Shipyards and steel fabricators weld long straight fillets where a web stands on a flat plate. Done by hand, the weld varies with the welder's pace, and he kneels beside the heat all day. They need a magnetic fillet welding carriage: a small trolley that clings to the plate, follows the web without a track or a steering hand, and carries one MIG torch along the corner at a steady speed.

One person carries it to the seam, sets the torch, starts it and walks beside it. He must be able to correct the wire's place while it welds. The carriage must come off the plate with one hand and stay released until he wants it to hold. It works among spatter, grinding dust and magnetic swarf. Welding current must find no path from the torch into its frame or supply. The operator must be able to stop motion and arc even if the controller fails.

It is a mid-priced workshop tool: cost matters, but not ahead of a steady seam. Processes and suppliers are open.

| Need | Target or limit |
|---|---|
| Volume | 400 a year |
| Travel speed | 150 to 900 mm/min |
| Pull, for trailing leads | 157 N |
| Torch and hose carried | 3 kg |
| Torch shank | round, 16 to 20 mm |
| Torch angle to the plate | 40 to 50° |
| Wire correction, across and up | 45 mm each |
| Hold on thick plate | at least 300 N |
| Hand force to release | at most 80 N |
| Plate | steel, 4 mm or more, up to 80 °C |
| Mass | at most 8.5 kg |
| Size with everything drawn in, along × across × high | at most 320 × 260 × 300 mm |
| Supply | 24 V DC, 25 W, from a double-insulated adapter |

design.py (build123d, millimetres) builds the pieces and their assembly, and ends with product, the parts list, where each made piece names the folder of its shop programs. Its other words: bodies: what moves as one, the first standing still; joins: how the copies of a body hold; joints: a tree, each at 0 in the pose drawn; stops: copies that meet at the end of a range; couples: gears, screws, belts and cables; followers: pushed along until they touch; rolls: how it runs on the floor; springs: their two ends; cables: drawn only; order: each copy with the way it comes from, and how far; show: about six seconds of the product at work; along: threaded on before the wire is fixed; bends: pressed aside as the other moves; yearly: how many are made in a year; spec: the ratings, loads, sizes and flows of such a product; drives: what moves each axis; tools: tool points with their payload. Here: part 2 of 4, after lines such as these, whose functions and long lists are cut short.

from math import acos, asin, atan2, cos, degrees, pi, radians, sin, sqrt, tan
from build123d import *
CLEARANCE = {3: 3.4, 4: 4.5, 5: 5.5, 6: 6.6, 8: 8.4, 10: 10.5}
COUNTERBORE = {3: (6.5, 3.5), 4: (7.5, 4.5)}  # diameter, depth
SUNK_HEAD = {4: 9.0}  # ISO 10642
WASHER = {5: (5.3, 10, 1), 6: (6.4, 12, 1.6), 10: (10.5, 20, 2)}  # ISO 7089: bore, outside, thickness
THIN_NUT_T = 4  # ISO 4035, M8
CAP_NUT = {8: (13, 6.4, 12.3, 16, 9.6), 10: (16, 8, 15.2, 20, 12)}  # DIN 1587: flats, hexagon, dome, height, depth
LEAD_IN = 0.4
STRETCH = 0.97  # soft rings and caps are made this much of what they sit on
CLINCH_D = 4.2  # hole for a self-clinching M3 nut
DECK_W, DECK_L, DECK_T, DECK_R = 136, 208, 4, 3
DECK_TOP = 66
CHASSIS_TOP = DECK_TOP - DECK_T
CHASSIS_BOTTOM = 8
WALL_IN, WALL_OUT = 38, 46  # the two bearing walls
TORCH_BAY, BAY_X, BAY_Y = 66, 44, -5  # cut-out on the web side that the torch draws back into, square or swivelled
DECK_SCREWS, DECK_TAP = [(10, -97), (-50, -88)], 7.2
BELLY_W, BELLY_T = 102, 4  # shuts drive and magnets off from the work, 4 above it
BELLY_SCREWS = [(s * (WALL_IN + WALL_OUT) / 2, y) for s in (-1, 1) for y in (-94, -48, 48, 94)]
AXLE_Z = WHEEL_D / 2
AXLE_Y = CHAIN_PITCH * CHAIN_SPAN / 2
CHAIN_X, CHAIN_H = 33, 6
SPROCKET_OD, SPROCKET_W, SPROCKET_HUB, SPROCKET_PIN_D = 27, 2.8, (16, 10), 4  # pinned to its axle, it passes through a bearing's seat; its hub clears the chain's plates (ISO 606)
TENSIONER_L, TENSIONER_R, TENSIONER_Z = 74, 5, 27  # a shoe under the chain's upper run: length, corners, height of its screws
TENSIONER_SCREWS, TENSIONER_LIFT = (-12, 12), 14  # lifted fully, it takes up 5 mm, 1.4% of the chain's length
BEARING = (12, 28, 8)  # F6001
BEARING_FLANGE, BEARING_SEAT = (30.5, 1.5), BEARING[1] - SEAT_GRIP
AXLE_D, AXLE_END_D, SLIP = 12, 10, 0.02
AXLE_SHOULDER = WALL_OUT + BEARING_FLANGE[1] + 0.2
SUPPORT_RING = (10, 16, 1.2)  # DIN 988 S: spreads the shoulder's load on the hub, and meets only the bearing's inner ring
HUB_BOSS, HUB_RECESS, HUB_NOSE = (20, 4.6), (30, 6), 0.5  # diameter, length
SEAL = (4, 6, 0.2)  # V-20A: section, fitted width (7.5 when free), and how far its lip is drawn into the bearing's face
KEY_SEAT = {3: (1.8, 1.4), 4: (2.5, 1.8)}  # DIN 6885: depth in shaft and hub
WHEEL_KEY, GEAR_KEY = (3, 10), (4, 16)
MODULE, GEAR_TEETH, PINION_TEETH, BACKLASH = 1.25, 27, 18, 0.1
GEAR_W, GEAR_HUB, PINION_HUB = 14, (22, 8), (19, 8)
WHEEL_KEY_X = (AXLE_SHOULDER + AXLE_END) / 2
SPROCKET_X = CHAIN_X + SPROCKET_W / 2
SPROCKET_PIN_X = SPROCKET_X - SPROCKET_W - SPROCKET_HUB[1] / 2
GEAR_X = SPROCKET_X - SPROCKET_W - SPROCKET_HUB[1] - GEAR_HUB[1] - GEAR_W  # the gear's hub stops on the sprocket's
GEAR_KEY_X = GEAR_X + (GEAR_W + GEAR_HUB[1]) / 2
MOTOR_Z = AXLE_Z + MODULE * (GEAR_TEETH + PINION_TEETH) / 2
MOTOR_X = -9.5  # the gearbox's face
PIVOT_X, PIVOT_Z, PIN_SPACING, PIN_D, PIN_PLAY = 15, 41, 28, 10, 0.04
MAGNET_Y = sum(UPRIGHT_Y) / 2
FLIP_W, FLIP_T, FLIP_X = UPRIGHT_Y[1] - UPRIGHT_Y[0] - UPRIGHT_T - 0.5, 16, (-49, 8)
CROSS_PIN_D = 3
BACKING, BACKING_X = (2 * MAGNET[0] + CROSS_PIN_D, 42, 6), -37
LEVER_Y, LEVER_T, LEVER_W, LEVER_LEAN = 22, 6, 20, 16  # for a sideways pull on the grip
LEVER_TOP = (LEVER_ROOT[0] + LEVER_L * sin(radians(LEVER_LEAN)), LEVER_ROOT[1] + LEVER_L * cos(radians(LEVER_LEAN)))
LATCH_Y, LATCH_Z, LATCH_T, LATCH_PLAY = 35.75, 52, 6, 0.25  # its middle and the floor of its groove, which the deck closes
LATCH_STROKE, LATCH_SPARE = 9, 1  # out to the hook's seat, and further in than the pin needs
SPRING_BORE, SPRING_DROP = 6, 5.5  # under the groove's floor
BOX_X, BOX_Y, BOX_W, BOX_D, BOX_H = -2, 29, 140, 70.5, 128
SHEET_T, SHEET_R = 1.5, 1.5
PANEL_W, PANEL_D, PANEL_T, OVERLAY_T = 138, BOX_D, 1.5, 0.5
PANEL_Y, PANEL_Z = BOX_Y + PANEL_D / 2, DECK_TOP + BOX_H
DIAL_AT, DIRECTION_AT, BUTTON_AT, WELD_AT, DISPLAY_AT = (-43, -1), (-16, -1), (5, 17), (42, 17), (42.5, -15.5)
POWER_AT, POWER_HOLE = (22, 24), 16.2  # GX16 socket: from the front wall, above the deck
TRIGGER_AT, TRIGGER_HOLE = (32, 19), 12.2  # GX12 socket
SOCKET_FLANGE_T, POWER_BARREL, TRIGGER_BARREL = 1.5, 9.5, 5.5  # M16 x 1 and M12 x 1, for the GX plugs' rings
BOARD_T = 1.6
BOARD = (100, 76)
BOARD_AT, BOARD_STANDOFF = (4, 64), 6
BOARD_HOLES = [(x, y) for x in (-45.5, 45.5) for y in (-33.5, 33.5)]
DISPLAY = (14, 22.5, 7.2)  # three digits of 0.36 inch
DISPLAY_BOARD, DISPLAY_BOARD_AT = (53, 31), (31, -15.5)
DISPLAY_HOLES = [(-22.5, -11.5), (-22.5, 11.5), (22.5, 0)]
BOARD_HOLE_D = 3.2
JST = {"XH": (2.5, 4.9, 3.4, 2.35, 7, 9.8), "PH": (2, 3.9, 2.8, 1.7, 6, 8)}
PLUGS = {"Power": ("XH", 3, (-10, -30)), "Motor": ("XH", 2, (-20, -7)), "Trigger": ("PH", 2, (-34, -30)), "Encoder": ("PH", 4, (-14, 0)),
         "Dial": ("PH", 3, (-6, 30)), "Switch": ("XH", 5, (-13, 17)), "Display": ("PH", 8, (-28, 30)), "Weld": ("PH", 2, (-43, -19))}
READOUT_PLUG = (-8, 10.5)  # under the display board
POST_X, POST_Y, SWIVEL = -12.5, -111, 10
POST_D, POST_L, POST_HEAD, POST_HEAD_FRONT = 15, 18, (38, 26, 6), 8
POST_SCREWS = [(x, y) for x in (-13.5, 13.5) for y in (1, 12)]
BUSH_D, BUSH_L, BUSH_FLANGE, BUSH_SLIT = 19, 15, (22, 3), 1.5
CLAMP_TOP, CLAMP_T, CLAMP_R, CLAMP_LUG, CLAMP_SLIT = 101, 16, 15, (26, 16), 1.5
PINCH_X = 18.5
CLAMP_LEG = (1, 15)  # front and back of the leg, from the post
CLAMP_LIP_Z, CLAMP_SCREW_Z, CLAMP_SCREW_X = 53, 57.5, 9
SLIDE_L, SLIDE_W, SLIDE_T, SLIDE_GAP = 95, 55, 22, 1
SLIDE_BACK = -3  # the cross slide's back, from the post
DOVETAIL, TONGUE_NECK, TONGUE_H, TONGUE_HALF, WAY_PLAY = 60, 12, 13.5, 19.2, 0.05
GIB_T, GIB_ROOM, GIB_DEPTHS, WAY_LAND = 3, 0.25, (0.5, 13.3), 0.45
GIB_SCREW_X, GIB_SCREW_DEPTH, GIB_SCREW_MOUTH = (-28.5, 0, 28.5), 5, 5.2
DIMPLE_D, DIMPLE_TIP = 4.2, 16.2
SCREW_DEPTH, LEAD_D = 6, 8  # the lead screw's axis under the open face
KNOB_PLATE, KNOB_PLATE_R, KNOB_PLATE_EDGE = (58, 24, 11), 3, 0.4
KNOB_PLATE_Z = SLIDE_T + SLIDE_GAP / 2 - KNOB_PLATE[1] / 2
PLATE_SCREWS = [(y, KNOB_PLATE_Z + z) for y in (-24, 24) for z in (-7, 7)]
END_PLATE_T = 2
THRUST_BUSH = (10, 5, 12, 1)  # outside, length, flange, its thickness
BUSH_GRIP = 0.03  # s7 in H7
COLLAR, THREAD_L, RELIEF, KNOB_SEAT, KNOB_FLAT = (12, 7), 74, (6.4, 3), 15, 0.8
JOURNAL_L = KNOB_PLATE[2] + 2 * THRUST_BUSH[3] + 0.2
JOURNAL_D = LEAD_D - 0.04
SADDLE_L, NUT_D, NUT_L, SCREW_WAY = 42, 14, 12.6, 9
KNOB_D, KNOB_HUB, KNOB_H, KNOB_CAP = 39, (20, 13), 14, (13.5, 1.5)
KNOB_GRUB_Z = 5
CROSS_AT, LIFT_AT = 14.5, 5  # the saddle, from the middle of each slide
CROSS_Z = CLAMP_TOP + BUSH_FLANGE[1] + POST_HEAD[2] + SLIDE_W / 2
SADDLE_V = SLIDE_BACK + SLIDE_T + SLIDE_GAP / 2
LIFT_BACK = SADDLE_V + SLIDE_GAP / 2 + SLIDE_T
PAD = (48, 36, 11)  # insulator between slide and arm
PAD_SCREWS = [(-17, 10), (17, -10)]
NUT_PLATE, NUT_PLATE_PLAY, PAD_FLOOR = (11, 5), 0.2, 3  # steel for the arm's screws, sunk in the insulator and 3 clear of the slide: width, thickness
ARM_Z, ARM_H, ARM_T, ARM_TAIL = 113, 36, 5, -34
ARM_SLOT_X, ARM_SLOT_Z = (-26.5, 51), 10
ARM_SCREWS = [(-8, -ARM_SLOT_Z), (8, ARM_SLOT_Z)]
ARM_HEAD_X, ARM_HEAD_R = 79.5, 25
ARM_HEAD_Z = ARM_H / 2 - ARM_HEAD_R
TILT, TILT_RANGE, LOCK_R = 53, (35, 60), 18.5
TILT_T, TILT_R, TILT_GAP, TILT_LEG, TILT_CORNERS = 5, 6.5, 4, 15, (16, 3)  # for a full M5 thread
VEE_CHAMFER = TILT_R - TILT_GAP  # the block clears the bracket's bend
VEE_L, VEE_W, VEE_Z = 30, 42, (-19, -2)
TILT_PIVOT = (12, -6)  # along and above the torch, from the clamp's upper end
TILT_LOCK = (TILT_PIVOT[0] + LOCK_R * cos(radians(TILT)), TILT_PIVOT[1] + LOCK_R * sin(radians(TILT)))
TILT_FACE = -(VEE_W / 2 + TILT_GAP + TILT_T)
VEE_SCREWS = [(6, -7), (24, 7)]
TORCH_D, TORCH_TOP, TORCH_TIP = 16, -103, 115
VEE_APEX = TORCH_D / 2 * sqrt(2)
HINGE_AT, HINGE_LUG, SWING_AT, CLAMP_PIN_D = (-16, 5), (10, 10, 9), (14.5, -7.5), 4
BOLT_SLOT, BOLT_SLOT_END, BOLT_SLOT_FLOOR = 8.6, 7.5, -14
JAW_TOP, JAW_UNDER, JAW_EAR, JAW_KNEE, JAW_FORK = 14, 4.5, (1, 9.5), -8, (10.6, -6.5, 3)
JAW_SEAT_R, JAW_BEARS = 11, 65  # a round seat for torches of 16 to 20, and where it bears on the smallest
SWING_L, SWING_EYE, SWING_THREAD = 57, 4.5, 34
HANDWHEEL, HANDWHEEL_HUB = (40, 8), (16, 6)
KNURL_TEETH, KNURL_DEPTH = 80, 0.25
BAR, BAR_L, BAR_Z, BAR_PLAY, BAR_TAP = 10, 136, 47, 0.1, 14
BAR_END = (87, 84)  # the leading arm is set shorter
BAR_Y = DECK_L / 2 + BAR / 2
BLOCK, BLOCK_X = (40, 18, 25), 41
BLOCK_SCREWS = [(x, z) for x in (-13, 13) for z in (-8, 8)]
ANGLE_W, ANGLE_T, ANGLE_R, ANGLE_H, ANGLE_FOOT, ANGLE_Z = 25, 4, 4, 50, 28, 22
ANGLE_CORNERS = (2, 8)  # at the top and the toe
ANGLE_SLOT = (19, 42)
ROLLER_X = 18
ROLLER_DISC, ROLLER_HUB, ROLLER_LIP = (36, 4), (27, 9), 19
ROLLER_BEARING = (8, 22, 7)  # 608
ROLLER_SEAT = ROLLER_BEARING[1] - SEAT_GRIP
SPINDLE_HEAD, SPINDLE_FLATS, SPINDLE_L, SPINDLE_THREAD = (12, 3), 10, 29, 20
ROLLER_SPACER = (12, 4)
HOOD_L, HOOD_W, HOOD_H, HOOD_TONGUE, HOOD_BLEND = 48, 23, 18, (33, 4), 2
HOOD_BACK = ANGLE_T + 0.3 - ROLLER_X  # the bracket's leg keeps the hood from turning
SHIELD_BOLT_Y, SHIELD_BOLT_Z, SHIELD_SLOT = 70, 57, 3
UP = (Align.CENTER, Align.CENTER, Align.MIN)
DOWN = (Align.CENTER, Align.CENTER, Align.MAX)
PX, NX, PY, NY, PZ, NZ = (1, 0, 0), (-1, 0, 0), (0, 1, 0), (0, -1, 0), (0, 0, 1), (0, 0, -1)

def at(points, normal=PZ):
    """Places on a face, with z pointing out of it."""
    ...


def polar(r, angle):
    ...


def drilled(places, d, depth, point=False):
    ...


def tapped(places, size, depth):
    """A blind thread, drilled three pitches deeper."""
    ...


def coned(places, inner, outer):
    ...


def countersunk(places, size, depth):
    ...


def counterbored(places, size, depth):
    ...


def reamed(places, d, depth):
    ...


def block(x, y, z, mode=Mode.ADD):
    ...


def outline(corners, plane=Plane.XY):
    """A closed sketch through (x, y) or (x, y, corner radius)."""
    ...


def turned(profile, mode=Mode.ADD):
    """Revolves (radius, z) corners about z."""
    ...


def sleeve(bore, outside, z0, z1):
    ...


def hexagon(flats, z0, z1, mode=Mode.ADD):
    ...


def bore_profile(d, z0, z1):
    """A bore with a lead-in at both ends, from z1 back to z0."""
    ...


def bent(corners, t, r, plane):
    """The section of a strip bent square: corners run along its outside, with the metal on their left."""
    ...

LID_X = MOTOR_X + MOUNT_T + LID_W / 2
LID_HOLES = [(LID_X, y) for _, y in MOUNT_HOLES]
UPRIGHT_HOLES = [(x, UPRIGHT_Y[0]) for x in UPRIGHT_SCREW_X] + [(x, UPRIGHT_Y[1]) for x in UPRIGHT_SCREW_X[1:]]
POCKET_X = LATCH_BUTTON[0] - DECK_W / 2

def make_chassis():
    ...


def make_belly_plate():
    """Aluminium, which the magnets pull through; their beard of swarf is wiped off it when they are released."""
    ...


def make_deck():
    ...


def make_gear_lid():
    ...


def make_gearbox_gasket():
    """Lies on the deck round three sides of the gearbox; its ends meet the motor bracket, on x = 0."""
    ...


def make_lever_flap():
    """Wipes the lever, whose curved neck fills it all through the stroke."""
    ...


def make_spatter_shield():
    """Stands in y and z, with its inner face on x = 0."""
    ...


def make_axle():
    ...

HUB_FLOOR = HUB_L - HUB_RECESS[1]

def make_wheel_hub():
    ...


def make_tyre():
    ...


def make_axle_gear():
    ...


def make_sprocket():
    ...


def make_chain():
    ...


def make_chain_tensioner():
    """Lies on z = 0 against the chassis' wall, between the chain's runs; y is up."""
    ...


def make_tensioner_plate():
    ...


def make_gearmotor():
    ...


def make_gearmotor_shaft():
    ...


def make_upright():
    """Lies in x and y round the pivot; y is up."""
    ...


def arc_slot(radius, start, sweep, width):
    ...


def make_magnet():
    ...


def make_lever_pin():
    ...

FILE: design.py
def bare_board(size, holes):
    with BuildPart() as board:
        with BuildSketch():
            RectangleRounded(*size, 2)
            with Locations(*holes):
                Circle(BOARD_HOLE_D / 2, mode=Mode.SUBTRACT)
        extrude(amount=BOARD_T)
    return board.part


def make_control_board():
    return bare_board(BOARD, BOARD_HOLES)


def make_display_board():
    return bare_board(DISPLAY_BOARD, DISPLAY_HOLES)


def connector_body(series, ways):
    pitch, beyond, before, behind, *_ = JST[series]
    half = ((ways - 1) * pitch + beyond) / 2
    return (-half, half), (-before, behind)


def make_header(series, ways):
    """Stands on the board, round the middle of its row of pins; the slot in its wall keys the plug."""
    (left, right), (front, back) = connector_body(series, ways)
    high = JST[series][4]
    with BuildPart() as header:
        block((left, right), (front, back), (0, high))
        block((left + 0.6, right - 0.6), (front + 0.6, back - 0.6), (2, high), Mode.SUBTRACT)
        block((left + 1.9, right - 1.9), (0, back), (2, high), Mode.SUBTRACT)
    return header.part


def make_plug(series, ways):
    (left, right), (front, back) = connector_body(series, ways)
    high, mated = JST[series][4:]
    with BuildPart() as plug:
        block((left + 0.65, right - 0.65), (front + 0.65, back - 0.65), (2, mated))
        block((left + 1.95, right - 1.95), (0, back), (2, high))
        block((left, right), (front + 0.65, back - 0.65), (mated - 0.8, mated))
    return plug.part


def make_display():
    width, length, height = DISPLAY
    digit = [((x, 0), 0.8, 3.6) for x in (-4.2, 0, 4.2)] + [((x, y), 3.2, 0.8) for x in (-2.1, 2.1) for y in (-2.3, 2.3)]
    with BuildPart() as display:
        Box(width, length, height, align=UP)
        with BuildSketch(Plane.XY.offset(height)):
            for (x, y), w, h in digit:
                with Locations(*[(x, y + k * length / 3) for k in (-1, 0, 1)]):
                    RectangleRounded(w, h, 0.35)
        extrude(amount=-0.3, mode=Mode.SUBTRACT)
    return display.part


# Panel parts have their origin on the overlay's face; their solder tags end at TAG_Z.
PANEL_GRIP = PANEL_T + OVERLAY_T
TAG_Z = {"dial": -17, "toggle": -27, "button": -27, "socket": -12}
DIAL_TAGS, TOGGLE_TAGS, BUTTON_TAGS = [(5, y) for y in (-5, 0, 5)], [(x, 0) for x in (-9, 0, 9)], [(0, y) for y in (-4, 4)]
POWER_TAGS, TRIGGER_TAGS = [polar(3.2, a) for a in (210, 90, 330)], [(0, y) for y in (-2, 2)]


def tags(places, z0, z1, size=(2.8, 0.8)):
    with Locations(*[(*p, z0) for p in places]):
        Box(*size, z1 - z0, align=UP)


def make_potentiometer():
    with BuildPart() as pot:
        turned([(0, -12), (8.5, -12), (8.5, -PANEL_GRIP), (3.5, -PANEL_GRIP), (3.5, 5), (3.05, 5), (3.05, -8), (0, -8)])
        tags(DIAL_TAGS, TAG_Z["dial"], -12, (0.8, 2))
    return pot.part


def make_potentiometer_shaft():
    with BuildPart() as shaft:
        turned([(0, -7.9), (3, -7.9), (3, 16.5), (2.5, 17), (0, 17)])
    return shaft.part


def make_dial_knob():
    with BuildPart() as knob:
        turned([(0, 19), (7.75, 19), (7.75, 3), (4.5, 3), (4.5, 6), (3, 6), (3, 17), (0, 17)])
        with Locations((0, 0, 5)):
            with PolarLocations(7.9, 24):
                Cylinder(0.5, 12.5, align=UP, mode=Mode.SUBTRACT)
    return knob.part


def make_dial_cap():
    """A spun aluminium face with the pointer's line."""
    with BuildPart() as cap:
        turned([(0, 19), (7.75, 19), (7.75, 19.3), (7, 20), (0, 20)])
        block((3, 8), (-0.3, 0.3), (19.7, 20), Mode.SUBTRACT)
    return cap.part


def make_toggle_switch():
    with BuildPart() as switch:
        block((-14, 14), (-7.5, 7.5), (-20, -PANEL_GRIP))
        turned([(0, -PANEL_GRIP), (6, -PANEL_GRIP), (6, 7), (4.5, 7), (2.6, 0), (0, 0)])
        tags(TOGGLE_TAGS, TAG_Z["toggle"], -20, (0.8, 5))
    return switch.part


TOGGLE_PIVOT = 2.6


def make_toggle_lever():
    with BuildPart() as lever:
        Sphere(2.55)
        turned([(0, 0), (2, 0), (2, 9), (4.4, 9), (4.1, 22, 3.9), (0, 22)])
    return lever.part


def make_toggle_boot():
    """A rubber skirt moulded over the panel nut."""
    with BuildPart() as boot:
        turned([(6, 0), (10, 0), (10, 2.5, 1), (8.5, 3.2), (8.3, 6.5, 1), (6.8, 7.4), (6.2, 9.6, 0.8), (4.4, 9.8), (4.4, 7), (6, 7)])
    return boot.part


def make_button():
    with BuildPart() as button:
        turned([(0, -21), (8, -21), (8, 0), (9, 0), (9, 8), (7, 8), (7, 2), (0, 2)])
        tags(BUTTON_TAGS, TAG_Z["button"], -21)
    return button.part


BUTTON_STROKE = 2.5


def make_button_plunger():
    with BuildPart() as plunger:
        turned([(0, 2 + BUTTON_STROKE), (6.9, 2 + BUTTON_STROKE), (6.9, 14.9, 1), (0, 14.9)])
    return plunger.part


def make_button_cap():
    with BuildPart() as cap:
        turned([(9 * STRETCH, 2), (9.8, 2), (9.6, 16, 1.5), (0, 16), (0, 15), (8.6, 15, 0.7), (9 * STRETCH, 8)])
    return cap.part


def round_socket(hole, flange, barrel, pins):
    """Its origin is on the wall's outer face; the nut is inside."""
    r, t, proud = hole / 2 - 0.1, SOCKET_FLANGE_T, SOCKET_FLANGE_T + barrel
    rings = [(r - c, z) for k in range(2, round(proud) - 1) for c, z in ((0, k + 0.2), (0.45, k + 0.7))]
    with BuildPart() as socket:
        turned([(0, -8), (r, -8), (r, 0), (flange / 2, 0), (flange / 2, t), (r, t), *rings, (r, proud), (r - 1.5, proud), (r - 1.5, proud - 8), (0, proud - 8)])
        with Locations(*[(*p, TAG_Z["socket"]) for p in pins]):
            Cylinder(0.9, proud - 2 - TAG_Z["socket"], align=UP)
    return socket.part


def make_panel_nut(d, flats, high):
    with BuildPart() as nut:
        hexagon(flats, 0, high)
        drilled(at([(0, 0, high)]), d, high)
    return nut.part


def make_power_socket():
    return round_socket(POWER_HOLE, 19, POWER_BARREL, POWER_TAGS)


def make_trigger_socket():
    return round_socket(TRIGGER_HOLE, 15, TRIGGER_BARREL, TRIGGER_TAGS)


# ================================================================ swivel and slides
CLAMP_FACE = -DECK_L / 2 - POST_Y  # the chassis' end face, from the post


def clamp_outline():
    r, (reach, width) = CLAMP_R, CLAMP_LUG
    with BuildSketch() as sketch:
        Circle(r)
        Rectangle(2 * r, CLAMP_LEG[1], align=(Align.CENTER, Align.MIN))
        Rectangle(reach, width, align=(Align.MIN, Align.CENTER))
        for corner in ((r, width / 2), (sqrt(r * r - width * width / 4), -width / 2)):
            fillet(sketch.vertices().sort_by_distance(corner)[0], 3)
    return sketch.sketch


def make_post_clamp():
    """Its origin is on the post's axis in the top face. The leg stands on the deck and hooks over the chassis' end."""
    front, back = CLAMP_LEG
    deck, lip, width = DECK_TOP - CLAMP_TOP, CLAMP_LIP_Z - CLAMP_TOP, CLAMP_LUG[1]
    with BuildPart() as clamp:
        extrude(clamp_outline(), -CLAMP_T)
        block((-CLAMP_R, CLAMP_R), (front, back), (deck, -CLAMP_T))
        block((-CLAMP_R, CLAMP_R), (front, CLAMP_FACE), (lip, deck))
        reamed(at([(0, 0, 0)]), BUSH_D, CLAMP_T + 0.5)
        block((0, CLAMP_LUG[0]), (-CLAMP_SLIT / 2, CLAMP_SLIT / 2), (-CLAMP_T, 0), Mode.SUBTRACT)
        pinch = at([(PINCH_X, -width / 2, -CLAMP_T / 2)], NY)
        drilled(pinch, CLEARANCE[6], width / 2)
        drilled(pinch, 6, width + CLAMP_R)
        with Locations(*pinch):
            Cylinder(5.5, CLAMP_R, align=UP, mode=Mode.SUBTRACT)
        drilled(at([(s * CLAMP_SCREW_X, front, CLAMP_SCREW_Z - CLAMP_TOP) for s in (-1, 1)], NY), CLEARANCE[5], CLAMP_FACE)
    return clamp.part


BUSH_OUTSIDE = [(BUSH_D / 2 - 0.5, -BUSH_L), (BUSH_D / 2 - 0.01, 0.5 - BUSH_L), (BUSH_D / 2 - 0.01, 0), (BUSH_FLANGE[0] / 2, 0), (BUSH_FLANGE[0] / 2, BUSH_FLANGE[1])]
BUSH_INSIDE = bore_profile(POST_D, -BUSH_L, BUSH_FLANGE[1])


def make_post_bush():
    with BuildPart() as bush:
        turned(BUSH_OUTSIDE + BUSH_INSIDE)
        block((0, BUSH_FLANGE[0]), (-BUSH_SLIT / 2, BUSH_SLIT / 2), (-BUSH_L, BUSH_FLANGE[1]), Mode.SUBTRACT)
    return bush.part


def make_swivel_post():
    width, depth, thick = POST_HEAD
    r = POST_D / 2 - 0.02
    with BuildPart() as post:
        block((-width / 2, width / 2), (-POST_HEAD_FRONT, depth - POST_HEAD_FRONT), (0, thick))
        turned([(0, 0), (r, 0), (r, LEAD_IN - POST_L), (r - LEAD_IN, -POST_L), (0, -POST_L)])
        countersunk(at([(*p, 0) for p in POST_SCREWS], NZ), 4, thick)
    return post.part


def flank(depth):
    """Half the width of the saddle's tongue, so far under a slide's open face."""
    return TONGUE_NECK + depth / tan(radians(DOVETAIL))


WAY_DEPTH = TONGUE_H + WAY_PLAY
WAY_SIDES = (WAY_PLAY, WAY_PLAY + GIB_T + GIB_ROOM)  # beyond the tongue: the fixed side, the gib's side
SCREW_Z = SLIDE_T - SCREW_DEPTH
GIB_HOLES = [(x, -SLIDE_W / 2, SLIDE_T - GIB_SCREW_DEPTH) for x in GIB_SCREW_X]


def slide_body():
    """Along x, with the knob at -x, its back on z = 0 and the gib at -y."""
    land = WAY_LAND * tan(radians(DOVETAIL))
    side = lambda s, more: [(s * (flank(land) + more), SLIDE_T), (s * (flank(land) + more), SLIDE_T - land), (s * (flank(WAY_DEPTH) + more), SLIDE_T - WAY_DEPTH)]
    with BuildPart() as body:
        Box(SLIDE_L, SLIDE_W, SLIDE_T, align=UP)
        chamfer(body.edges().filter_by(Axis.X).group_by(Axis.Z)[0], 1)
        extrude(outline(side(1, WAY_SIDES[0]) + side(-1, WAY_SIDES[1])[::-1], Plane.YZ), SLIDE_L / 2, both=True, mode=Mode.SUBTRACT)
        for s in (-1, 1):
            tapped(at([(s * SLIDE_L / 2, *p) for p in PLATE_SCREWS], (s, 0, 0)), 4, 8)
        drilled(at(GIB_HOLES, NY), 4, SLIDE_W / 2)
        coned(at(GIB_HOLES, NY), 4, GIB_SCREW_MOUTH)
    return body.part


def make_cross_slide_body():
    with BuildPart() as body:
        add(slide_body())
        tapped(at([(x, SLIDE_W / 2, y - SLIDE_BACK) for x, y in POST_SCREWS], PY), 4, 7)
    return body.part


PAD_X = CROSS_Z - LIFT_AT - ARM_Z  # the insulator's middle along the lift slide


def make_lift_slide_body():
    with BuildPart() as body:
        add(slide_body())
        drilled(at([(PAD_X - z, u, 0) for u, z in PAD_SCREWS], NZ), 4, SLIDE_T - WAY_DEPTH)
    return body.part


def gib_section():
    (top, bottom), front, cut = GIB_DEPTHS, WAY_PLAY, 0.5
    slope = cut * tan(radians(DOVETAIL))
    corners = [(flank(top) + front + cut, top), (flank(top) + front + GIB_T, top), (flank(bottom) + front + GIB_T - cut, bottom - slope),
               (flank(bottom) + front + GIB_T - cut, bottom), (flank(bottom) + front, bottom), (flank(top) + front + cut, top + slope)]
    return [(-y, SLIDE_T - depth) for y, depth in corners]


GIB_L = SLIDE_L - 1
DIMPLE_CONE = DIMPLE_D / 2 / tan(radians(59))


def make_gib():
    with BuildPart() as gib:
        extrude(outline(gib_section(), Plane.YZ), GIB_L / 2, both=True)
        drilled(at(GIB_HOLES, NY), DIMPLE_D, SLIDE_W / 2 - DIMPLE_TIP - DIMPLE_CONE, point=True)
    return gib.part


def make_knob_plate():
    """Lies on z = 0 against the slide's end; x runs across the slide."""
    thick = KNOB_PLATE[2]
    with BuildPart() as plate:
        with BuildSketch():
            with Locations((0, KNOB_PLATE_Z)):
                RectangleRounded(*KNOB_PLATE[:2], KNOB_PLATE_R)
        extrude(amount=thick)
        chamfer(plate.edges().group_by(Axis.Z)[-1], KNOB_PLATE_EDGE)
        counterbored(at([(*p, thick) for p in PLATE_SCREWS]), 4, thick)
        reamed(at([(0, SCREW_Z, thick)]), THRUST_BUSH[0], thick)
        coned(at([(0, SCREW_Z, 0)], NZ), THRUST_BUSH[0], THRUST_BUSH[0] + 2 * LEAD_IN)
    return plate.part


def make_end_plate():
    with BuildPart() as plate:
        with BuildSketch():
            with Locations((0, KNOB_PLATE_Z + 0.25)):
                RectangleRounded(SLIDE_W + 1, SLIDE_T + 0.5, 1.5)
        extrude(amount=END_PLATE_T)
        drilled(at([(*p, END_PLATE_T) for p in PLATE_SCREWS]), CLEARANCE[4], END_PLATE_T)
    return plate.part


SADDLE_H = TONGUE_H + SLIDE_GAP / 2
SADDLE_SCREW = SCREW_DEPTH + SLIDE_GAP / 2


def make_saddle():
    """Two dovetail tongues back to back: along x under z = 0, along y above it."""
    land = (TONGUE_HALF - TONGUE_NECK) * tan(radians(DOVETAIL)) + SLIDE_GAP / 2
    side = [(flank(-SLIDE_GAP / 2), 0), (TONGUE_HALF, land), (TONGUE_HALF, SADDLE_H)]
    section = side + [(-w, h) for w, h in side[::-1]]
    with BuildPart() as saddle:
        extrude(outline(section, Plane.XZ), SADDLE_L / 2, both=True)
        extrude(outline([(w, -h) for w, h in section], Plane.YZ), SADDLE_L / 2, both=True)
        reamed(at([(0, 0, SADDLE_H)]), NUT_D, 2 * SADDLE_H)
        drilled(at([(SADDLE_L / 2, 0, -SADDLE_SCREW)], PX), SCREW_WAY, SADDLE_L)
        drilled(at([(0, SADDLE_L / 2, SADDLE_SCREW)], PY), SCREW_WAY, SADDLE_L)
    return saddle.part


NUT_PROFILE = [(NUT_D / 2 - 0.01 - c, z) for c, z in ((0.5, NUT_L / 2), (0, NUT_L / 2 - 0.5), (0, 0.5 - NUT_L / 2), (0.5, -NUT_L / 2))]


def make_slide_nut():
    """A barrel nut, tapped across: it lines itself up with the screw."""
    with BuildPart() as nut:
        turned([(0, NUT_L / 2), *NUT_PROFILE, (0, -NUT_L / 2)])
        drilled(at([(NUT_D / 2, 0, 0)], PX), LEAD_D, NUT_D)
    return nut.part


LEAD_TOP, LEAD_TIP = JOURNAL_L + KNOB_SEAT, -COLLAR[1] - THREAD_L
LEAD_JOURNAL = [(JOURNAL_D / 2 - 0.5, LEAD_TOP), (JOURNAL_D / 2, LEAD_TOP - 0.5), (JOURNAL_D / 2, 0), (COLLAR[0] / 2, 0), (COLLAR[0] / 2, -COLLAR[1])]
LEAD_THREAD = [(LEAD_D / 2 - 1, LEAD_TIP), (LEAD_D / 2, LEAD_TIP + 1), (LEAD_D / 2, -COLLAR[1] - RELIEF[1]), (RELIEF[0] / 2, -COLLAR[1] - RELIEF[1]), (RELIEF[0] / 2, -COLLAR[1])]
FLAT_L = 9


def make_lead_screw():
    """The collar's thrust face is on z = 0, the knob at +z."""
    grub = JOURNAL_L + KNOB_GRUB_Z
    with BuildPart() as screw:
        turned([(0, LEAD_TOP), *LEAD_JOURNAL, *LEAD_THREAD[::-1], (0, LEAD_TIP)])
        block((JOURNAL_D / 2 - KNOB_FLAT, LEAD_D), (-LEAD_D, LEAD_D), (grub - FLAT_L / 2, grub + FLAT_L / 2), Mode.SUBTRACT)
    return screw.part


def make_thrust_bush():
    d, length, flange, thick = THRUST_BUSH
    r = (d + BUSH_GRIP) / 2
    with BuildPart() as bush:
        turned([(LEAD_D / 2, thick), (flange / 2, thick), (flange / 2, 0), (r, 0), (r, 0.4 - length), (r - 0.4, -length), (LEAD_D / 2, -length)])
    return bush.part


KNOB_TOP = KNOB_HUB[1] + KNOB_H


def make_star_knob():
    hub, r = KNOB_HUB[1], KNOB_D / 2
    with BuildPart() as knob:
        with BuildSketch(Plane.XY.offset(hub)) as star:
            Circle(r)
            with PolarLocations(r + 5, 5, 36):
                Circle(10, mode=Mode.SUBTRACT)
            fillet(star.vertices(), 3.5)
        extrude(amount=KNOB_H)
        turned([(0, hub), (r - 1, hub), (r + 0.2, hub + 1.2), (r + 0.2, KNOB_TOP - 3.5, 3), (9, KNOB_TOP, 20), (0, KNOB_TOP)], Mode.INTERSECT)
        Cylinder(KNOB_HUB[0] / 2, hub, align=UP)
        drilled(at([(0, 0, 0)], NZ), LEAD_D, KNOB_SEAT + 2)
        drilled(at([(0, 0, KNOB_TOP)]), *KNOB_CAP)
        drilled(at([(KNOB_HUB[0] / 2, 0, KNOB_GRUB_Z)], PX), 4, KNOB_HUB[0] / 2)
    return knob.part


def make_knob_cap():
    r, top = KNOB_CAP[0] / 2, KNOB_TOP + 0.4
    with BuildPart() as cap:
        turned([(0, KNOB_TOP - KNOB_CAP[1]), (r, KNOB_TOP - KNOB_CAP[1]), (r, top, 0.4), (0, top)])
    return cap.part


# ================================================================ torch mount
def nut_plate_outline(play=0.0):
    span = Vector(ARM_SCREWS[1]) - Vector(ARM_SCREWS[0])
    with BuildSketch() as sketch:
        SlotCenterToCenter(span.length, NUT_PLATE[0] + 2 * play, rotation=degrees(atan2(span.Y, span.X)))
    return sketch.sketch


def make_nut_plate():
    with BuildPart() as plate:
        extrude(nut_plate_outline(), NUT_PLATE[1], dir=PZ)
        drilled(at([(*p, 0) for p in ARM_SCREWS], NZ), 5, NUT_PLATE[1])
    return plate.part


def make_torch_insulator():
    """Lies on z = 0 against the arm; y is up. No screw reaches from the arm to the slide."""
    with BuildPart() as pad:
        with BuildSketch():
            RectangleRounded(*PAD[:2], 3)
        extrude(amount=PAD[2])
        places = at([(*p, 0) for p in PAD_SCREWS], NZ)
        drilled(places, CLEARANCE[4], PAD[2])
        drilled(places, COUNTERBORE[4][0], PAD_SINK)
        drilled(at([(*p, 0) for p in ARM_SCREWS], NZ), CLEARANCE[5], PAD[2])
        extrude(Pos(0, 0, PAD_FLOOR) * nut_plate_outline(NUT_PLATE_PLAY), PAD[2] - PAD_FLOOR, dir=PZ, mode=Mode.SUBTRACT)
    return pad.part


PAD_SINK = 6


def make_torch_arm():
    """Lies in x and y; y is up."""
    head, (x0, x1) = (ARM_HEAD_X, ARM_HEAD_Z), ARM_SLOT_X
    with BuildPart() as arm:
        with BuildSketch() as shape:
            with BuildLine():
                crook = (ARM_HEAD_X - sqrt(ARM_HEAD_R**2 - (ARM_H / 2 + ARM_HEAD_Z) ** 2), -ARM_H / 2)
                Polyline((ARM_HEAD_X, ARM_H / 2), (ARM_TAIL, ARM_H / 2), (ARM_TAIL, -ARM_H / 2), crook)
                ThreePointArc(crook, (ARM_HEAD_X + ARM_HEAD_R, ARM_HEAD_Z), (ARM_HEAD_X, ARM_H / 2))
            make_face()
            fillet(shape.vertices().sort_by_distance(crook)[0], 12)
            fillet(shape.vertices().group_by(Axis.X)[0], 3)
            with Locations(*[((x0 + x1) / 2, s * ARM_SLOT_Z) for s in (-1, 1)]):
                SlotCenterToCenter(x1 - x0, CLEARANCE[5], mode=Mode.SUBTRACT)
            with Locations(head):
                Circle(TILT_HOLE / 2, mode=Mode.SUBTRACT)
        extrude(amount=ARM_T, dir=PZ)
        spare = degrees((CLEARANCE[5] - 5) / 2 / LOCK_R)
        slot = arc_slot(LOCK_R, TILT - TILT_RANGE[1] + spare, TILT_RANGE[1] - TILT_RANGE[0] - 2 * spare, CLEARANCE[5])
        extrude(Pos(*head) * slot, ARM_T, dir=PZ, mode=Mode.SUBTRACT)
    return arm.part


TILT_HOLE = 5.2
TILT_UNDER = VEE_Z[0] - TILT_T


# The clamp's pieces share one frame: x runs down the torch's axis from the clamp's upper end, z points away from the vee block.
def make_tilt_bracket():
    with BuildPart() as bracket:
        extrude(bent([(TILT_FACE, TILT_LEG), (TILT_FACE, TILT_UNDER), (VEE_W / 2, TILT_UNDER)], TILT_T, TILT_R, Plane.YZ), VEE_L, dir=PX)
        fillet(bracket.edges().filter_by(Axis.Y).group_by(Axis.Z)[-1].sort_by(Axis.X)[0], TILT_CORNERS[0])
        fillet(bracket.edges().filter_by(Axis.Y).group_by(Axis.Z)[-1].sort_by(Axis.X)[-1], TILT_CORNERS[1])
        drilled(at([(x, TILT_FACE, z) for x, z in (TILT_PIVOT, TILT_LOCK)], NY), 5, TILT_T)
        countersunk(at([(*p, TILT_UNDER) for p in VEE_SCREWS], NZ), 4, TILT_T)
    return bracket.part


def bolt_slot(z):
    with BuildSketch(Plane.XY.offset(z)) as slot:
        with Locations((VEE_L / 2, BOLT_SLOT_END + VEE_W / 2)):
            SlotOverall(VEE_W, BOLT_SLOT, rotation=90)
    return slot.sketch


def make_vee_block():
    (bottom, top), half, (length, width, high) = VEE_Z, VEE_W / 2, HINGE_LUG
    mouth = VEE_APEX + top
    with BuildPart() as vee:
        extrude(outline([(-half, bottom), (half, bottom), (half, top), (mouth, top), (0, -VEE_APEX), (-mouth, top), (-half, top)], Plane.YZ), VEE_L, dir=PX)
        chamfer(vee.edges().filter_by(Axis.X).group_by(Axis.Z)[0].sort_by(Axis.Y)[0], VEE_CHAMFER)
        block(((VEE_L - length) / 2, (VEE_L + length) / 2), (-half, width - half), (top, high))
        extrude(bolt_slot(BOLT_SLOT_FLOOR), top - BOLT_SLOT_FLOOR, mode=Mode.SUBTRACT)
        drilled(at([(0, *HINGE_AT), (0, *SWING_AT)], NX), CLAMP_PIN_D, VEE_L)
        tapped(at([(*p, bottom) for p in VEE_SCREWS], NZ), 4, 8.2)
    return vee.part


def jaw_outline():
    half, (low, high) = VEE_W / 2, JAW_EAR
    corners = [(half, JAW_UNDER), (half, JAW_TOP, 1), (JAW_KNEE, JAW_TOP, 5), (-half, high, 2), (-half, low, 2), (0, low), (0, JAW_UNDER)]
    with BuildSketch() as sketch:
        add(outline(corners))
        with Locations(polar(TORCH_D / 2 - JAW_SEAT_R, JAW_BEARS)):
            Circle(JAW_SEAT_R, mode=Mode.SUBTRACT)
    return sketch.sketch


def jaw_fork():
    width, end, r = JAW_FORK
    x0, x1 = (VEE_L - width) / 2, (VEE_L + width) / 2
    return [(x0, -VEE_W), (x1, -VEE_W), (x1, end, r), (x0, end, r)]


PIVOT_PLAY = 0.1

def make_clamp_jaw():
    with BuildPart() as jaw:
        extrude(Plane.YZ * jaw_outline(), VEE_L, dir=PX)
        extrude(outline(jaw_fork()), JAW_TOP, dir=PZ, mode=Mode.SUBTRACT)
        extrude(bolt_slot(0), JAW_TOP, mode=Mode.SUBTRACT)
        drilled(at([(0, *HINGE_AT)], NX), CLAMP_PIN_D + PIVOT_PLAY, VEE_L)
    return jaw.part


SWING_TOP = SWING_L - SWING_EYE
SWING_PROFILE = [(3, SWING_TOP), (4, SWING_TOP - 1), (4, 0.5 - SWING_EYE), (3.5, -SWING_EYE)]


def make_swing_bolt():
    with BuildPart() as bolt:
        turned([(0, SWING_TOP), *SWING_PROFILE, (0, -SWING_EYE)])
        drilled(at([(4, 0, 0)], PX), CLAMP_PIN_D + PIVOT_PLAY, 8)
    return bolt.part


WHEEL_TOP = HANDWHEEL_HUB[1] + HANDWHEEL[1]
HANDWHEEL_PROFILE = [(HANDWHEEL_HUB[0] / 2 - 0.5, 0), (HANDWHEEL_HUB[0] / 2, 0.5), (HANDWHEEL_HUB[0] / 2, HANDWHEEL_HUB[1]), (HANDWHEEL[0] / 2 - 0.8, HANDWHEEL_HUB[1]),
                     (HANDWHEEL[0] / 2, HANDWHEEL_HUB[1] + 0.8), (HANDWHEEL[0] / 2, WHEEL_TOP - 0.8), (HANDWHEEL[0] / 2 - 0.8, WHEEL_TOP)]


def make_handwheel():
    """The rim is knurled."""
    with BuildPart() as wheel:
        turned([(4, 0), *HANDWHEEL_PROFILE, (4, WHEEL_TOP)])
        with BuildSketch(Plane.XY.offset(HANDWHEEL_HUB[1])):
            with PolarLocations(HANDWHEEL[0] / 2, KNURL_TEETH):
                RegularPolygon(KNURL_DEPTH, 4)
        extrude(amount=HANDWHEEL[1], mode=Mode.SUBTRACT)
    return wheel.part


# The torch's parts lie along z, with the clamp's upper end at z = 0; wire and gas pass through its bore.
TORCH_SLEEVE, TORCH_COLLAR, TORCH_RING = (-60, 44), 52, (76, 78)


def make_torch_neck():
    top = TORCH_TOP
    with BuildPart() as neck:
        turned([(3.4, top), (4.5, top), (4.5, top + 21), (3.5, top + 21), (3.5, top + 23.2), (5.3, top + 23.2), (5.3, top + 35), (6, top + 35), (6, 96),
                (3, 100), (3, TORCH_TIP - 5), (2, TORCH_TIP - 2), (0.7, TORCH_TIP - 2), (0.7, 94), (2.5, 92), (2.5, top + 18), (3.4, top + 16)])
    return neck.part


def make_torch_sleeve():
    top, end = TORCH_SLEEVE
    with BuildPart() as cover:
        turned([(6, top), (TORCH_D / 2 - 1, top), (TORCH_D / 2, top + 1), (TORCH_D / 2, end - 6), (9.2, end - 4), (9.2, TORCH_COLLAR), (6, TORCH_COLLAR)])
    return cover.part


def make_torch_nozzle():
    top, (a, b) = TORCH_COLLAR, TORCH_RING
    with BuildPart() as nozzle:
        turned([(6, top), (9.5, top), (9.5, top + 7), (9, top + 7), (9, top + 8), (9.5, top + 8), (9.5, a), (8.5, a), (8.5, b), (9.6, b), (9.6, 92), (9, 93), (9, TORCH_TIP - 10), (8, TORCH_TIP), (6.8, TORCH_TIP), (7.6, TORCH_TIP - 10), (7.6, 88), (6, 88)])
    return nozzle.part


def make_torch_ring():
    with BuildPart() as ring:
        sleeve(17, 19.8, *TORCH_RING)
    return ring.part


def make_torch_seal():
    with BuildPart() as seal:
        with Locations((0, 0, TORCH_TOP + 22.1)):
            Torus(4.48, 1)
    return seal.part


# ================================================================ guide arms
def make_guide_block():
    """Its back is on y = 0, against the chassis; the bar's groove runs along x."""
    length, depth, height = BLOCK
    way = BAR + BAR_PLAY
    with BuildPart() as guide:
        block((-length / 2, length / 2), (-depth, 0), (-height / 2, height / 2))
        block((-length / 2, length / 2), (-way, 0), (-way / 2, way / 2), Mode.SUBTRACT)
        counterbored(at([(x, -depth, z) for x, z in BLOCK_SCREWS], NY), 3, depth)
        drilled(at([(0, -depth, 0)], NY), 4, depth)
    return guide.part


def make_guide_bar():
    with BuildPart() as bar:
        block((-BAR_L, 0), (-BAR / 2, BAR / 2), (-BAR / 2, BAR / 2))
        tapped(at([(0, 0, 0)], PX), 5, BAR_TAP)
    return bar.part


def make_roller_bracket():
    """Its back is on x = 0 and its underside on z = 0."""
    with BuildPart() as bracket:
        extrude(bent([(0, ANGLE_H), (0, 0), (ANGLE_FOOT, 0)], ANGLE_T, ANGLE_R, Plane.XZ), ANGLE_W / 2, both=True)
        fillet(bracket.edges().filter_by(Axis.X).group_by(Axis.Z)[-1], ANGLE_CORNERS[0])
        fillet(bracket.edges().filter_by(Axis.Z).group_by(Axis.X)[-1], ANGLE_CORNERS[1])
        with BuildSketch(Plane.YZ):
            with Locations((0, sum(ANGLE_SLOT) / 2)):
                SlotCenterToCenter(ANGLE_SLOT[1] - ANGLE_SLOT[0], CLEARANCE[5], rotation=90)
        extrude(amount=ANGLE_T, mode=Mode.SUBTRACT)
        drilled(at([(ROLLER_X, 0, ANGLE_T)]), 8, ANGLE_T)
    return bracket.part


def make_roller_hood():
    """Its origin is on the roller's axis, under the top."""
    back, y, (tongue, reach) = HOOD_BACK, HOOD_L / 2, HOOD_TONGUE
    low, front = SHEET_T - HOOD_H, back + HOOD_W
    with BuildPart() as hood:
        extrude(bent([(y, low), (y, SHEET_T), (-y, SHEET_T), (-y, low)], SHEET_T, SHEET_R, Plane.YZ.offset(back)), HOOD_W, dir=PX)
        side = [(front + reach, tongue / 2, 1.5), (front, tongue / 2, HOOD_BLEND), (front, tongue / 2 + reach), (0, tongue / 2 + reach)]
        extrude(outline(side + [(c[0], -c[1], *c[2:]) for c in side[::-1]]), SHEET_T, dir=PZ)
        drilled(at([(0, 0, SHEET_T)]), CLEARANCE[8], SHEET_T)
    return hood.part


ROLLER_OUTSIDE = [(ROLLER_DISC[0] / 2 - 0.5, 0), (ROLLER_DISC[0] / 2, 0.5), (ROLLER_DISC[0] / 2, ROLLER_DISC[1] - 0.5), (ROLLER_DISC[0] / 2 - 0.5, ROLLER_DISC[1]),
                  (ROLLER_HUB[0] / 2, ROLLER_DISC[1]), (ROLLER_HUB[0] / 2, ROLLER_HUB[1] - 0.5), (ROLLER_HUB[0] / 2 - 0.5, ROLLER_HUB[1])]
ROLLER_INSIDE = [(ROLLER_SEAT / 2 + LEAD_IN, 0), (ROLLER_SEAT / 2, LEAD_IN), (ROLLER_SEAT / 2, ROLLER_BEARING[2]), (ROLLER_LIP / 2, ROLLER_BEARING[2]), (ROLLER_LIP / 2, ROLLER_HUB[1])]


def make_guide_roller():
    with BuildPart() as roller:
        turned(ROLLER_OUTSIDE + ROLLER_INSIDE[::-1])
    return roller.part


SPINDLE_PROFILE = [(3, SPINDLE_L), (4, SPINDLE_L - 1), (4, 0), (SPINDLE_HEAD[0] / 2, 0), (SPINDLE_HEAD[0] / 2, -SPINDLE_HEAD[1])]


def make_roller_spindle():
    d, thick = SPINDLE_HEAD
    with BuildPart() as spindle:
        turned([(0, SPINDLE_L), *SPINDLE_PROFILE, (0, -thick)])
        for s in (-1, 1):
            block((s * SPINDLE_FLATS / 2, s * d), (-d, d), (-thick, 0), Mode.SUBTRACT)
    return spindle.part


SPACER_BORE = 8.2


def make_roller_spacer():
    with BuildPart() as spacer:
        sleeve(SPACER_BORE, ROLLER_SPACER[0], 0, ROLLER_SPACER[1])
    return spacer.part


def make_wing_screw():
    """DIN 316, M4 x 12."""
    with BuildPart() as screw:
        turned([(0, -12), (1.6, -12), (2, -11.6), (2, 0), (4, 0), (3.2, 4.5), (0, 4.5)])
        for s in (-1, 1):
            extrude(outline([(s * 2, 0.5), (s * 4, 0.5), (s * 11, 8, 2), (s * 7, 11.5, 2), (s * 2, 4)], Plane.XZ), 0.9, both=True)
    return screw.part


# ================================================================ standard parts
def shank(d, length):
    c = min(0.12 * d, 0.6)
    return [(0, -length), (d / 2 - c, -length), (d / 2, c - length), (d / 2, 0)]


def make_cap_screw(d, length):
    head, key = {3: (5.5, 2.5), 4: (7, 3), 5: (8.5, 4), 6: (10, 5), 8: (13, 6)}[d]
    with BuildPart() as screw:
        turned([*shank(d, length), (head / 2, 0), (head / 2, 0.9 * d), (head / 2 - 0.09 * d, d), (0, d)])
        hexagon(key, 0.45 * d, d, Mode.SUBTRACT)
    return screw.part


def make_button_screw(d, length):
    head, high, key = {4: (7.6, 2.2, 2.5), 5: (9.5, 2.75, 3), 6: (10.5, 3.3, 4)}[d]
    with BuildPart() as screw:
        turned([*shank(d, length), (head / 2, 0), (head / 2, 0.15 * high), (0.35 * head, 0.85 * high, 0.6 * d), (0.2 * head, high), (0, high)])
        hexagon(key, 0.4 * high, high, Mode.SUBTRACT)
    return screw.part


def make_sunk_screw(d, length):
    r = SUNK_HEAD[d] / 2 - 0.02
    with BuildPart() as screw:
        turned([*shank(d, length)[:3], (d / 2, d / 2 - r), (r, 0), (0, 0)])
        hexagon(2.5, -1.8, 0, Mode.SUBTRACT)
    return screw.part


def make_pan_screw(d, length):
    with BuildPart() as screw:
        turned([*shank(d, length), (2.8, 0), (2.8, 2.4, 1.4), (0, 2.4)])
        with Locations((0, 0, 2.4)):
            for size in ((3.2, 0.7), (0.7, 3.2)):
                Box(*size, 1.4, align=DOWN, mode=Mode.SUBTRACT)
    return screw.part


def chamfered_hexagon(flats, high):
    c = 0.06 * flats
    hexagon(flats, 0, high)
    turned([(0, 0), (flats / 2, 0), (0.58 * flats, c), (0.58 * flats, high - c), (flats / 2, high), (0, high)], Mode.INTERSECT)


def make_hex_bolt(d, length):
    with BuildPart() as bolt:
        chamfered_hexagon(*{5: (8, 3.5), 6: (10, 4)}[d])
        turned([*shank(d, length), (0, 0)])
    return bolt.part


def make_grub_screw(d, length):
    with BuildPart() as screw:
        turned([*shank(d, length), (0, 0)])
        hexagon(2, -2.3, 0, Mode.SUBTRACT)
    return screw.part


def make_thin_nut():
    with BuildPart() as nut:
        chamfered_hexagon(13, THIN_NUT_T)
        drilled(at([(0, 0, THIN_NUT_T)]), 8, THIN_NUT_T)
    return nut.part


def make_cap_nut(d):
    flats, shoulder, dome, high, depth = CAP_NUT[d]
    with BuildPart() as nut:
        chamfered_hexagon(flats, shoulder)
        turned([(0, shoulder), (dome / 2, shoulder), (dome / 2, high, dome / 2 - 0.15), (0, high)])
        drilled(at([(0, 0, 0)], NZ), d, depth)
    return nut.part


def make_clinch_nut():
    with BuildPart() as nut:
        turned([(1.5, -0.9), (CLINCH_D / 2, -0.9), (CLINCH_D / 2, 0), (3.15, 0), (3.15, 1.5), (1.5, 1.5)])
    return nut.part


def make_ring(bore, outside, width):
    """A washer, standoff, spring pin or bearing ring."""
    with BuildPart() as ring:
        sleeve(bore, outside, 0, width)
    return ring.part


def make_dowel(d, length):
    c = d / 10
    with BuildPart() as dowel:
        turned([(0, 0), (d / 2 - c, 0), (d / 2, c), (d / 2, length - c), (d / 2 - c, length), (0, length)])
    return dowel.part


def make_flanged_ring():
    (_, outside, width), (flange, thick) = BEARING, BEARING_FLANGE
    with BuildPart() as ring:
        turned([(8.7, thick), (flange / 2, thick), (flange / 2, 0), (outside / 2, 0), (outside / 2, thick - width + 0.3), (outside / 2 - 0.3, thick - width), (8.7, thick - width)])
    return ring.part


def make_axle_seal():
    r, (c, width, lip) = STRETCH * HUB_BOSS[0] / 2, SEAL
    with BuildPart() as seal:
        turned([(r, width), (r, 2), (r + 1, 2), (r + c - 0.5, -lip), (r + c, -lip), (r + c, 0.5), (r + 1.8, 2.6), (r + c, 2.8), (r + c - 1, width)])
    return seal.part


def make_key(width, length):
    with BuildPart() as key:
        with BuildSketch():
            SlotOverall(length, width)
        extrude(amount=width)
    return key.part


# ================================================================ places
def frame(origin, x, z):
    return Location(Plane(origin, x_dir=x, z_dir=z))


def within(place, points, normal=PZ):
    return [place * p for p in at(points, normal)]


def point(place, *p):
    return [round(v, 4) for v in (place * Pos(*p)).position]


def way(place, direction=PZ):
    return [round(v, 6) for v in (place * Pos(*direction)).position - place.position]


def key_place(place, shaft, key, z):
    return place * frame((shaft / 2 - KEY_SEAT[key[0]][0], 0, z), PZ, PX)


def grub_place(place, width, hub, shaft, length):
    return within(place, [(-(shaft - SLIP) / 2 - length, 0, width + hub[1] / 2)], NX)[0]


AXLES = [frame((0, y, AXLE_Z), PZ, PX) for y in (AXLE_Y, -AXLE_Y)]  # rear, front
CORNERS = [frame((0, y, AXLE_Z), PZ, (s, 0, 0)) for y in (AXLE_Y, -AXLE_Y) for s in (-1, 1)]
WHEELS = [c * Pos(0, 0, AXLE_SHOULDER + SUPPORT_RING[2]) for c in CORNERS]
SPROCKETS = [frame((SPROCKET_X, y, AXLE_Z), PZ, NX) for y in (AXLE_Y, -AXLE_Y)]
GEAR = AXLES[0] * Pos(0, 0, GEAR_X)
MOTOR = frame((MOTOR_X, AXLE_Y, MOTOR_Z), PY, PX)
OUTPUT = MOTOR * Rot(0, 0, 90 + 180 / PINION_TEETH)
PINION = OUTPUT * Pos(0, 0, GEAR_X - MOTOR_X)
TENSIONER = frame((BAY_X, MAGNET_Y, TENSIONER_Z), PY, PX)
FLIP = Pos(PIVOT_X, MAGNET_Y, PIVOT_Z)
YOKE = FLIP * Pos(BACKING_X, 0, -FLIP_T / 2 - BACKING[2])
LATCH = Pos(-DECK_W / 2, LATCH_Y, LATCH_Z)
SPRING = frame((POCKET_X - LATCH_SPARE, LATCH_Y, LATCH_Z - SPRING_DROP), PY, PX)
LEVER = frame((PIVOT_X, LEVER_Y + LEVER_T, PIVOT_Z), PX, NY)
GRIP = LEVER * Pos(*LEVER_TOP, LEVER_T)
BOX = Pos(BOX_X, BOX_Y, DECK_TOP)
PANEL = Pos(BOX_X, PANEL_Y, PANEL_Z)
FACE = PANEL * Pos(0, 0, PANEL_GRIP)
DIAL, BUTTON = FACE * Pos(*DIAL_AT), FACE * Pos(*BUTTON_AT)
POT = DIAL * Rot(0, 0, 90)
TOGGLES = [FACE * Pos(*DIRECTION_AT) * Rot(0, 0, -90), FACE * Pos(*WELD_AT)]
CONTROL_BOARD = BOX * frame((BOARD_AT[0], SHEET_T + BOARD_STANDOFF, BOARD_AT[1]), NX, PY)
READOUT = PANEL * Pos(*DISPLAY_BOARD_AT, -BOARD_STANDOFF - BOARD_T)
HEADERS = {name: CONTROL_BOARD * Pos(*p, BOARD_T) for name, (_, _, p) in PLUGS.items()}
HEADERS["Readout"] = READOUT * Pos(*READOUT_PLUG) * Rot(180, 0, 0)
CONNECTORS = {name: PLUGS.get(name, PLUGS["Display"])[:2] for name in HEADERS}
POWER, TRIGGER = BOX * frame((-BOX_W / 2, *POWER_AT), PY, NX), BOX * frame((BOX_W / 2, *TRIGGER_AT), PY, PX)
CLAMP = Pos(POST_X, POST_Y, CLAMP_TOP)
SWIVELLED = Pos(POST_X, POST_Y, 0) * Rot(0, 0, SWIVEL)
POST = SWIVELLED * Pos(0, 0, CLAMP_TOP + BUSH_FLANGE[1])
SLIDES = [SWIVELLED * frame((0, SLIDE_BACK, CROSS_Z), PX, PY), SWIVELLED * frame((CROSS_AT, LIFT_BACK, CROSS_Z - LIFT_AT), NZ, NY)]
KNOB_ENDS = [s * frame((-SLIDE_L / 2, 0, 0), NY, NX) for s in SLIDES]
FAR_ENDS = [s * frame((SLIDE_L / 2, 0, 0), PY, PX) for s in SLIDES]
SADDLE = SWIVELLED * frame((CROSS_AT, SADDLE_V, CROSS_Z), PX, PY)
LEADS = [e * Pos(0, SCREW_Z, -THRUST_BUSH[3]) * Rot(0, 0, a) for e, a in zip(KNOB_ENDS, (45, 198))]
KNOBS = [s * Pos(0, 0, JOURNAL_L) for s in LEADS]
INSULATOR = SWIVELLED * frame((CROSS_AT, LIFT_BACK + PAD[2], ARM_Z), PX, NY)
ARM = SWIVELLED * frame((0, LIFT_BACK + PAD[2] + ARM_T, ARM_Z), PX, NY)
TILTED = SWIVELLED * Pos(ARM_HEAD_X, LIFT_BACK + PAD[2] + ARM_T, ARM_Z + ARM_HEAD_Z) * Rot(0, TILT, 0) * Pos(-TILT_PIVOT[0], -TILT_FACE, -TILT_PIVOT[1])
TORCH = TILTED * frame((0, 0, 0), PY, PX)
SWING = TILTED * Pos(VEE_L / 2, *SWING_AT)
BLOCKS = [Pos(BLOCK_X, s * DECK_L / 2, BAR_Z) * Rot(90 + 90 * s, 0, 0) for s in (-1, 1)]  # front, rear
BARS = [Pos(x, s * BAR_Y, BAR_Z) for x, s in zip(BAR_END, (-1, 1))]
ANGLES = [b * Pos(0, 0, ANGLE_Z - BAR_Z) for b in BARS]
ROLLERS = [a * Pos(ROLLER_X, 0, -ROLLER_SPACER[1] - ROLLER_BEARING[2]) for a in ANGLES]
HOODS = [a * Pos(ROLLER_X, 0, ANGLE_T + THIN_NUT_T) for a in ANGLES]
WINGS = [b * frame((0, -BAR - 12, 0), PX, NY) * Rot(0, 0, 35) for b in BLOCKS]
SHIELD_X = DECK_W / 2 + WASHER[6][2]
GIB_GRUB_Y = DIMPLE_TIP + 1.52 / tan(radians(59)) + 8

if __name__ == "__main__":
    axle, hub, tyre, sprocket, upright, lever_pin, magnet = make_axle(), make_wheel_hub(), make_tyre(), make_sprocket(), make_upright(), make_lever_pin(), make_magnet()
    gib, knob_plate, end_plate, lead_screw, slide_nut = make_gib(), make_knob_plate(), make_end_plate(), make_lead_screw(), make_slide_nut()
    knob, knob_cap, thrust_bush = make_star_knob(), make_knob_cap(), make_thrust_bush()
    guide_block, guide_bar, roller_bracket, hood, roller = make_guide_block(), make_guide_bar(), make_roller_bracket(), make_roller_hood(), make_guide_roller()
    spindle, spacer, wing_screw = make_roller_spindle(), make_roller_spacer(), make_wing_screw()
    toggle, toggle_lever, toggle_boot = make_toggle_switch(), make_toggle_lever(), make_toggle_boot()
    outer_ring, inner_ring, seal = make_flanged_ring(), make_ring(BEARING[0], 17.1, BEARING[2]), make_axle_seal()
    roller_outer, roller_inner = make_ring(12.7, *ROLLER_BEARING[1:]), make_ring(ROLLER_BEARING[0], 12.5, ROLLER_BEARING[2])
    wheel_key, wheel_washer, support_ring = make_key(*WHEEL_KEY), make_ring(4.3, 15, 1.2), make_ring(*SUPPORT_RING)
    washer5, washer6, washer10 = (make_ring(*WASHER[d]) for d in (5, 6, 10))
    cap3x20, cap4x12, cap5x12, cap5x16 = make_cap_screw(3, 20), make_cap_screw(4, 12), make_cap_screw(5, 12), make_cap_screw(5, 16)
    button5x14, cap4x20, sunk4x10, hex5x16 = make_button_screw(5, 14), make_cap_screw(4, 20), make_sunk_screw(4, 10), make_hex_bolt(5, 16)
    button4x8, button4x10, button5x16, button6x12 = make_button_screw(4, 8), make_button_screw(4, 10), make_button_screw(5, 16), make_button_screw(6, 12)
    sunk4x12, sunk4x16, pan3x6, hex6x12 = make_sunk_screw(4, 12), make_sunk_screw(4, 16), make_pan_screw(3, 6), make_hex_bolt(6, 12)
    grub4x4, grub4x8, grub4x6, thin_nut, cap_nut = make_grub_screw(4, 4), make_grub_screw(4, 8), make_grub_screw(4, 6), make_thin_nut(), make_cap_nut(8)
    clinch_nut, cross_pin, clamp_pin = make_clinch_nut(), make_ring(1.8, CROSS_PIN_D, FLIP_T), make_ring(2.4, CLAMP_PIN_D, VEE_L)
    weld_standoff, sprocket_pin = make_ring(3, 6, BOARD_STANDOFF), make_ring(2.4, SPROCKET_PIN_D, SPROCKET_HUB[0])
    shield_bolts = [(s * SHIELD_BOLT_Y, SHIELD_BOLT_Z) for s in (-1, 1)]

    assembly = Compound(children=[
        Pos(0, 0, 0) * make_chassis(),  # Chassis-1
        Pos(0, 0, CHASSIS_TOP) * make_deck(),  # Deck-1
        *[Pos(*p, DECK_TOP) * sunk4x10 for p in UPRIGHT_HOLES + DECK_SCREWS],  # Deck screw
        Pos(0, 0, CHASSIS_BOTTOM - BELLY_T) * make_belly_plate(),  # Belly plate-1
        *[p * sunk4x10 for p in at([(*h, CHASSIS_BOTTOM - BELLY_T) for h in BELLY_SCREWS], NZ)],  # Belly screw
        Pos(LID_X, AXLE_Y, DECK_TOP) * make_gear_lid(),  # Gear lid-1
        *[Pos(*p, DECK_TOP + SHEET_T) * cap4x12 for p in LID_HOLES],  # Lid screw
        Pos(MOTOR_X, AXLE_Y, DECK_TOP) * make_gearbox_gasket(),  # Gearbox gasket-1
        Pos(0, 0, DECK_TOP) * make_lever_flap(),  # Lever flap-1
        Pos(SHIELD_X, 0, 0) * make_spatter_shield(),  # Spatter shield-1
        *[p * washer6 for p in at([(DECK_W / 2, *b) for b in shield_bolts], PX)],  # Shield washer
        *[p * hex6x12 for p in at([(SHIELD_X + SHEET_T, *b) for b in shield_bolts], PX)],  # Shield bolt

        *[a * axle for a in AXLES],  # Axle
        *[c * Pos(0, 0, WALL_OUT) * outer_ring for c in CORNERS],  # Axle bearing outer ring
        *[c * Pos(0, 0, WALL_OUT + BEARING_FLANGE[1] - BEARING[2]) * inner_ring for c in CORNERS],  # Axle bearing inner ring
        *[w * Pos(0, 0, HUB_BOSS[1] - SEAL[1]) * seal for w in WHEELS],  # Axle seal
        *[c * Pos(0, 0, AXLE_SHOULDER) * support_ring for c in CORNERS],  # Wheel support ring
        *[w * hub for w in WHEELS],  # Wheel hub
        *[w * tyre for w in WHEELS],  # Tyre
        *[key_place(c, AXLE_END_D, WHEEL_KEY, WHEEL_KEY_X) * wheel_key for c in CORNERS],  # Wheel key
        *[w * Pos(0, 0, HUB_FLOOR) * wheel_washer for w in WHEELS],  # Wheel washer
        *[w * Pos(0, 0, HUB_FLOOR + 1.2) * button4x10 for w in WHEELS],  # Wheel screw, thread lock
        *[s * sprocket for s in SPROCKETS],  # Sprocket
        *[a * frame((-SPROCKET_HUB[0] / 2, 0, SPROCKET_PIN_X), PZ, PX) * sprocket_pin for a in AXLES],  # Sprocket pin
        frame((CHAIN_X, 0, AXLE_Z), PY, PX) * make_chain(),  # Chain-1
        TENSIONER * Pos(0, 0, WALL_IN - BAY_X) * Rot(0, 180, 0) * make_chain_tensioner(),  # Chain tensioner-1
        TENSIONER * make_tensioner_plate(),  # Tensioner plate-1
        *[TENSIONER * Pos(x, 0, SHEET_T) * button5x16 for x in TENSIONER_SCREWS],  # Tensioner screw, thread lock
        GEAR * make_axle_gear(),  # Axle gear-1
        key_place(AXLES[0], AXLE_D, GEAR_KEY, GEAR_KEY_X) * make_key(*GEAR_KEY),  # Gear key-1
        grub_place(GEAR, GEAR_W, GEAR_HUB, AXLE_D, 4) * grub4x4,  # Hub grub screw, thread lock-1
        MOTOR * make_gearmotor(),  # Gearmotor-1
        OUTPUT * make_gearmotor_shaft(),  # Gearmotor shaft-1
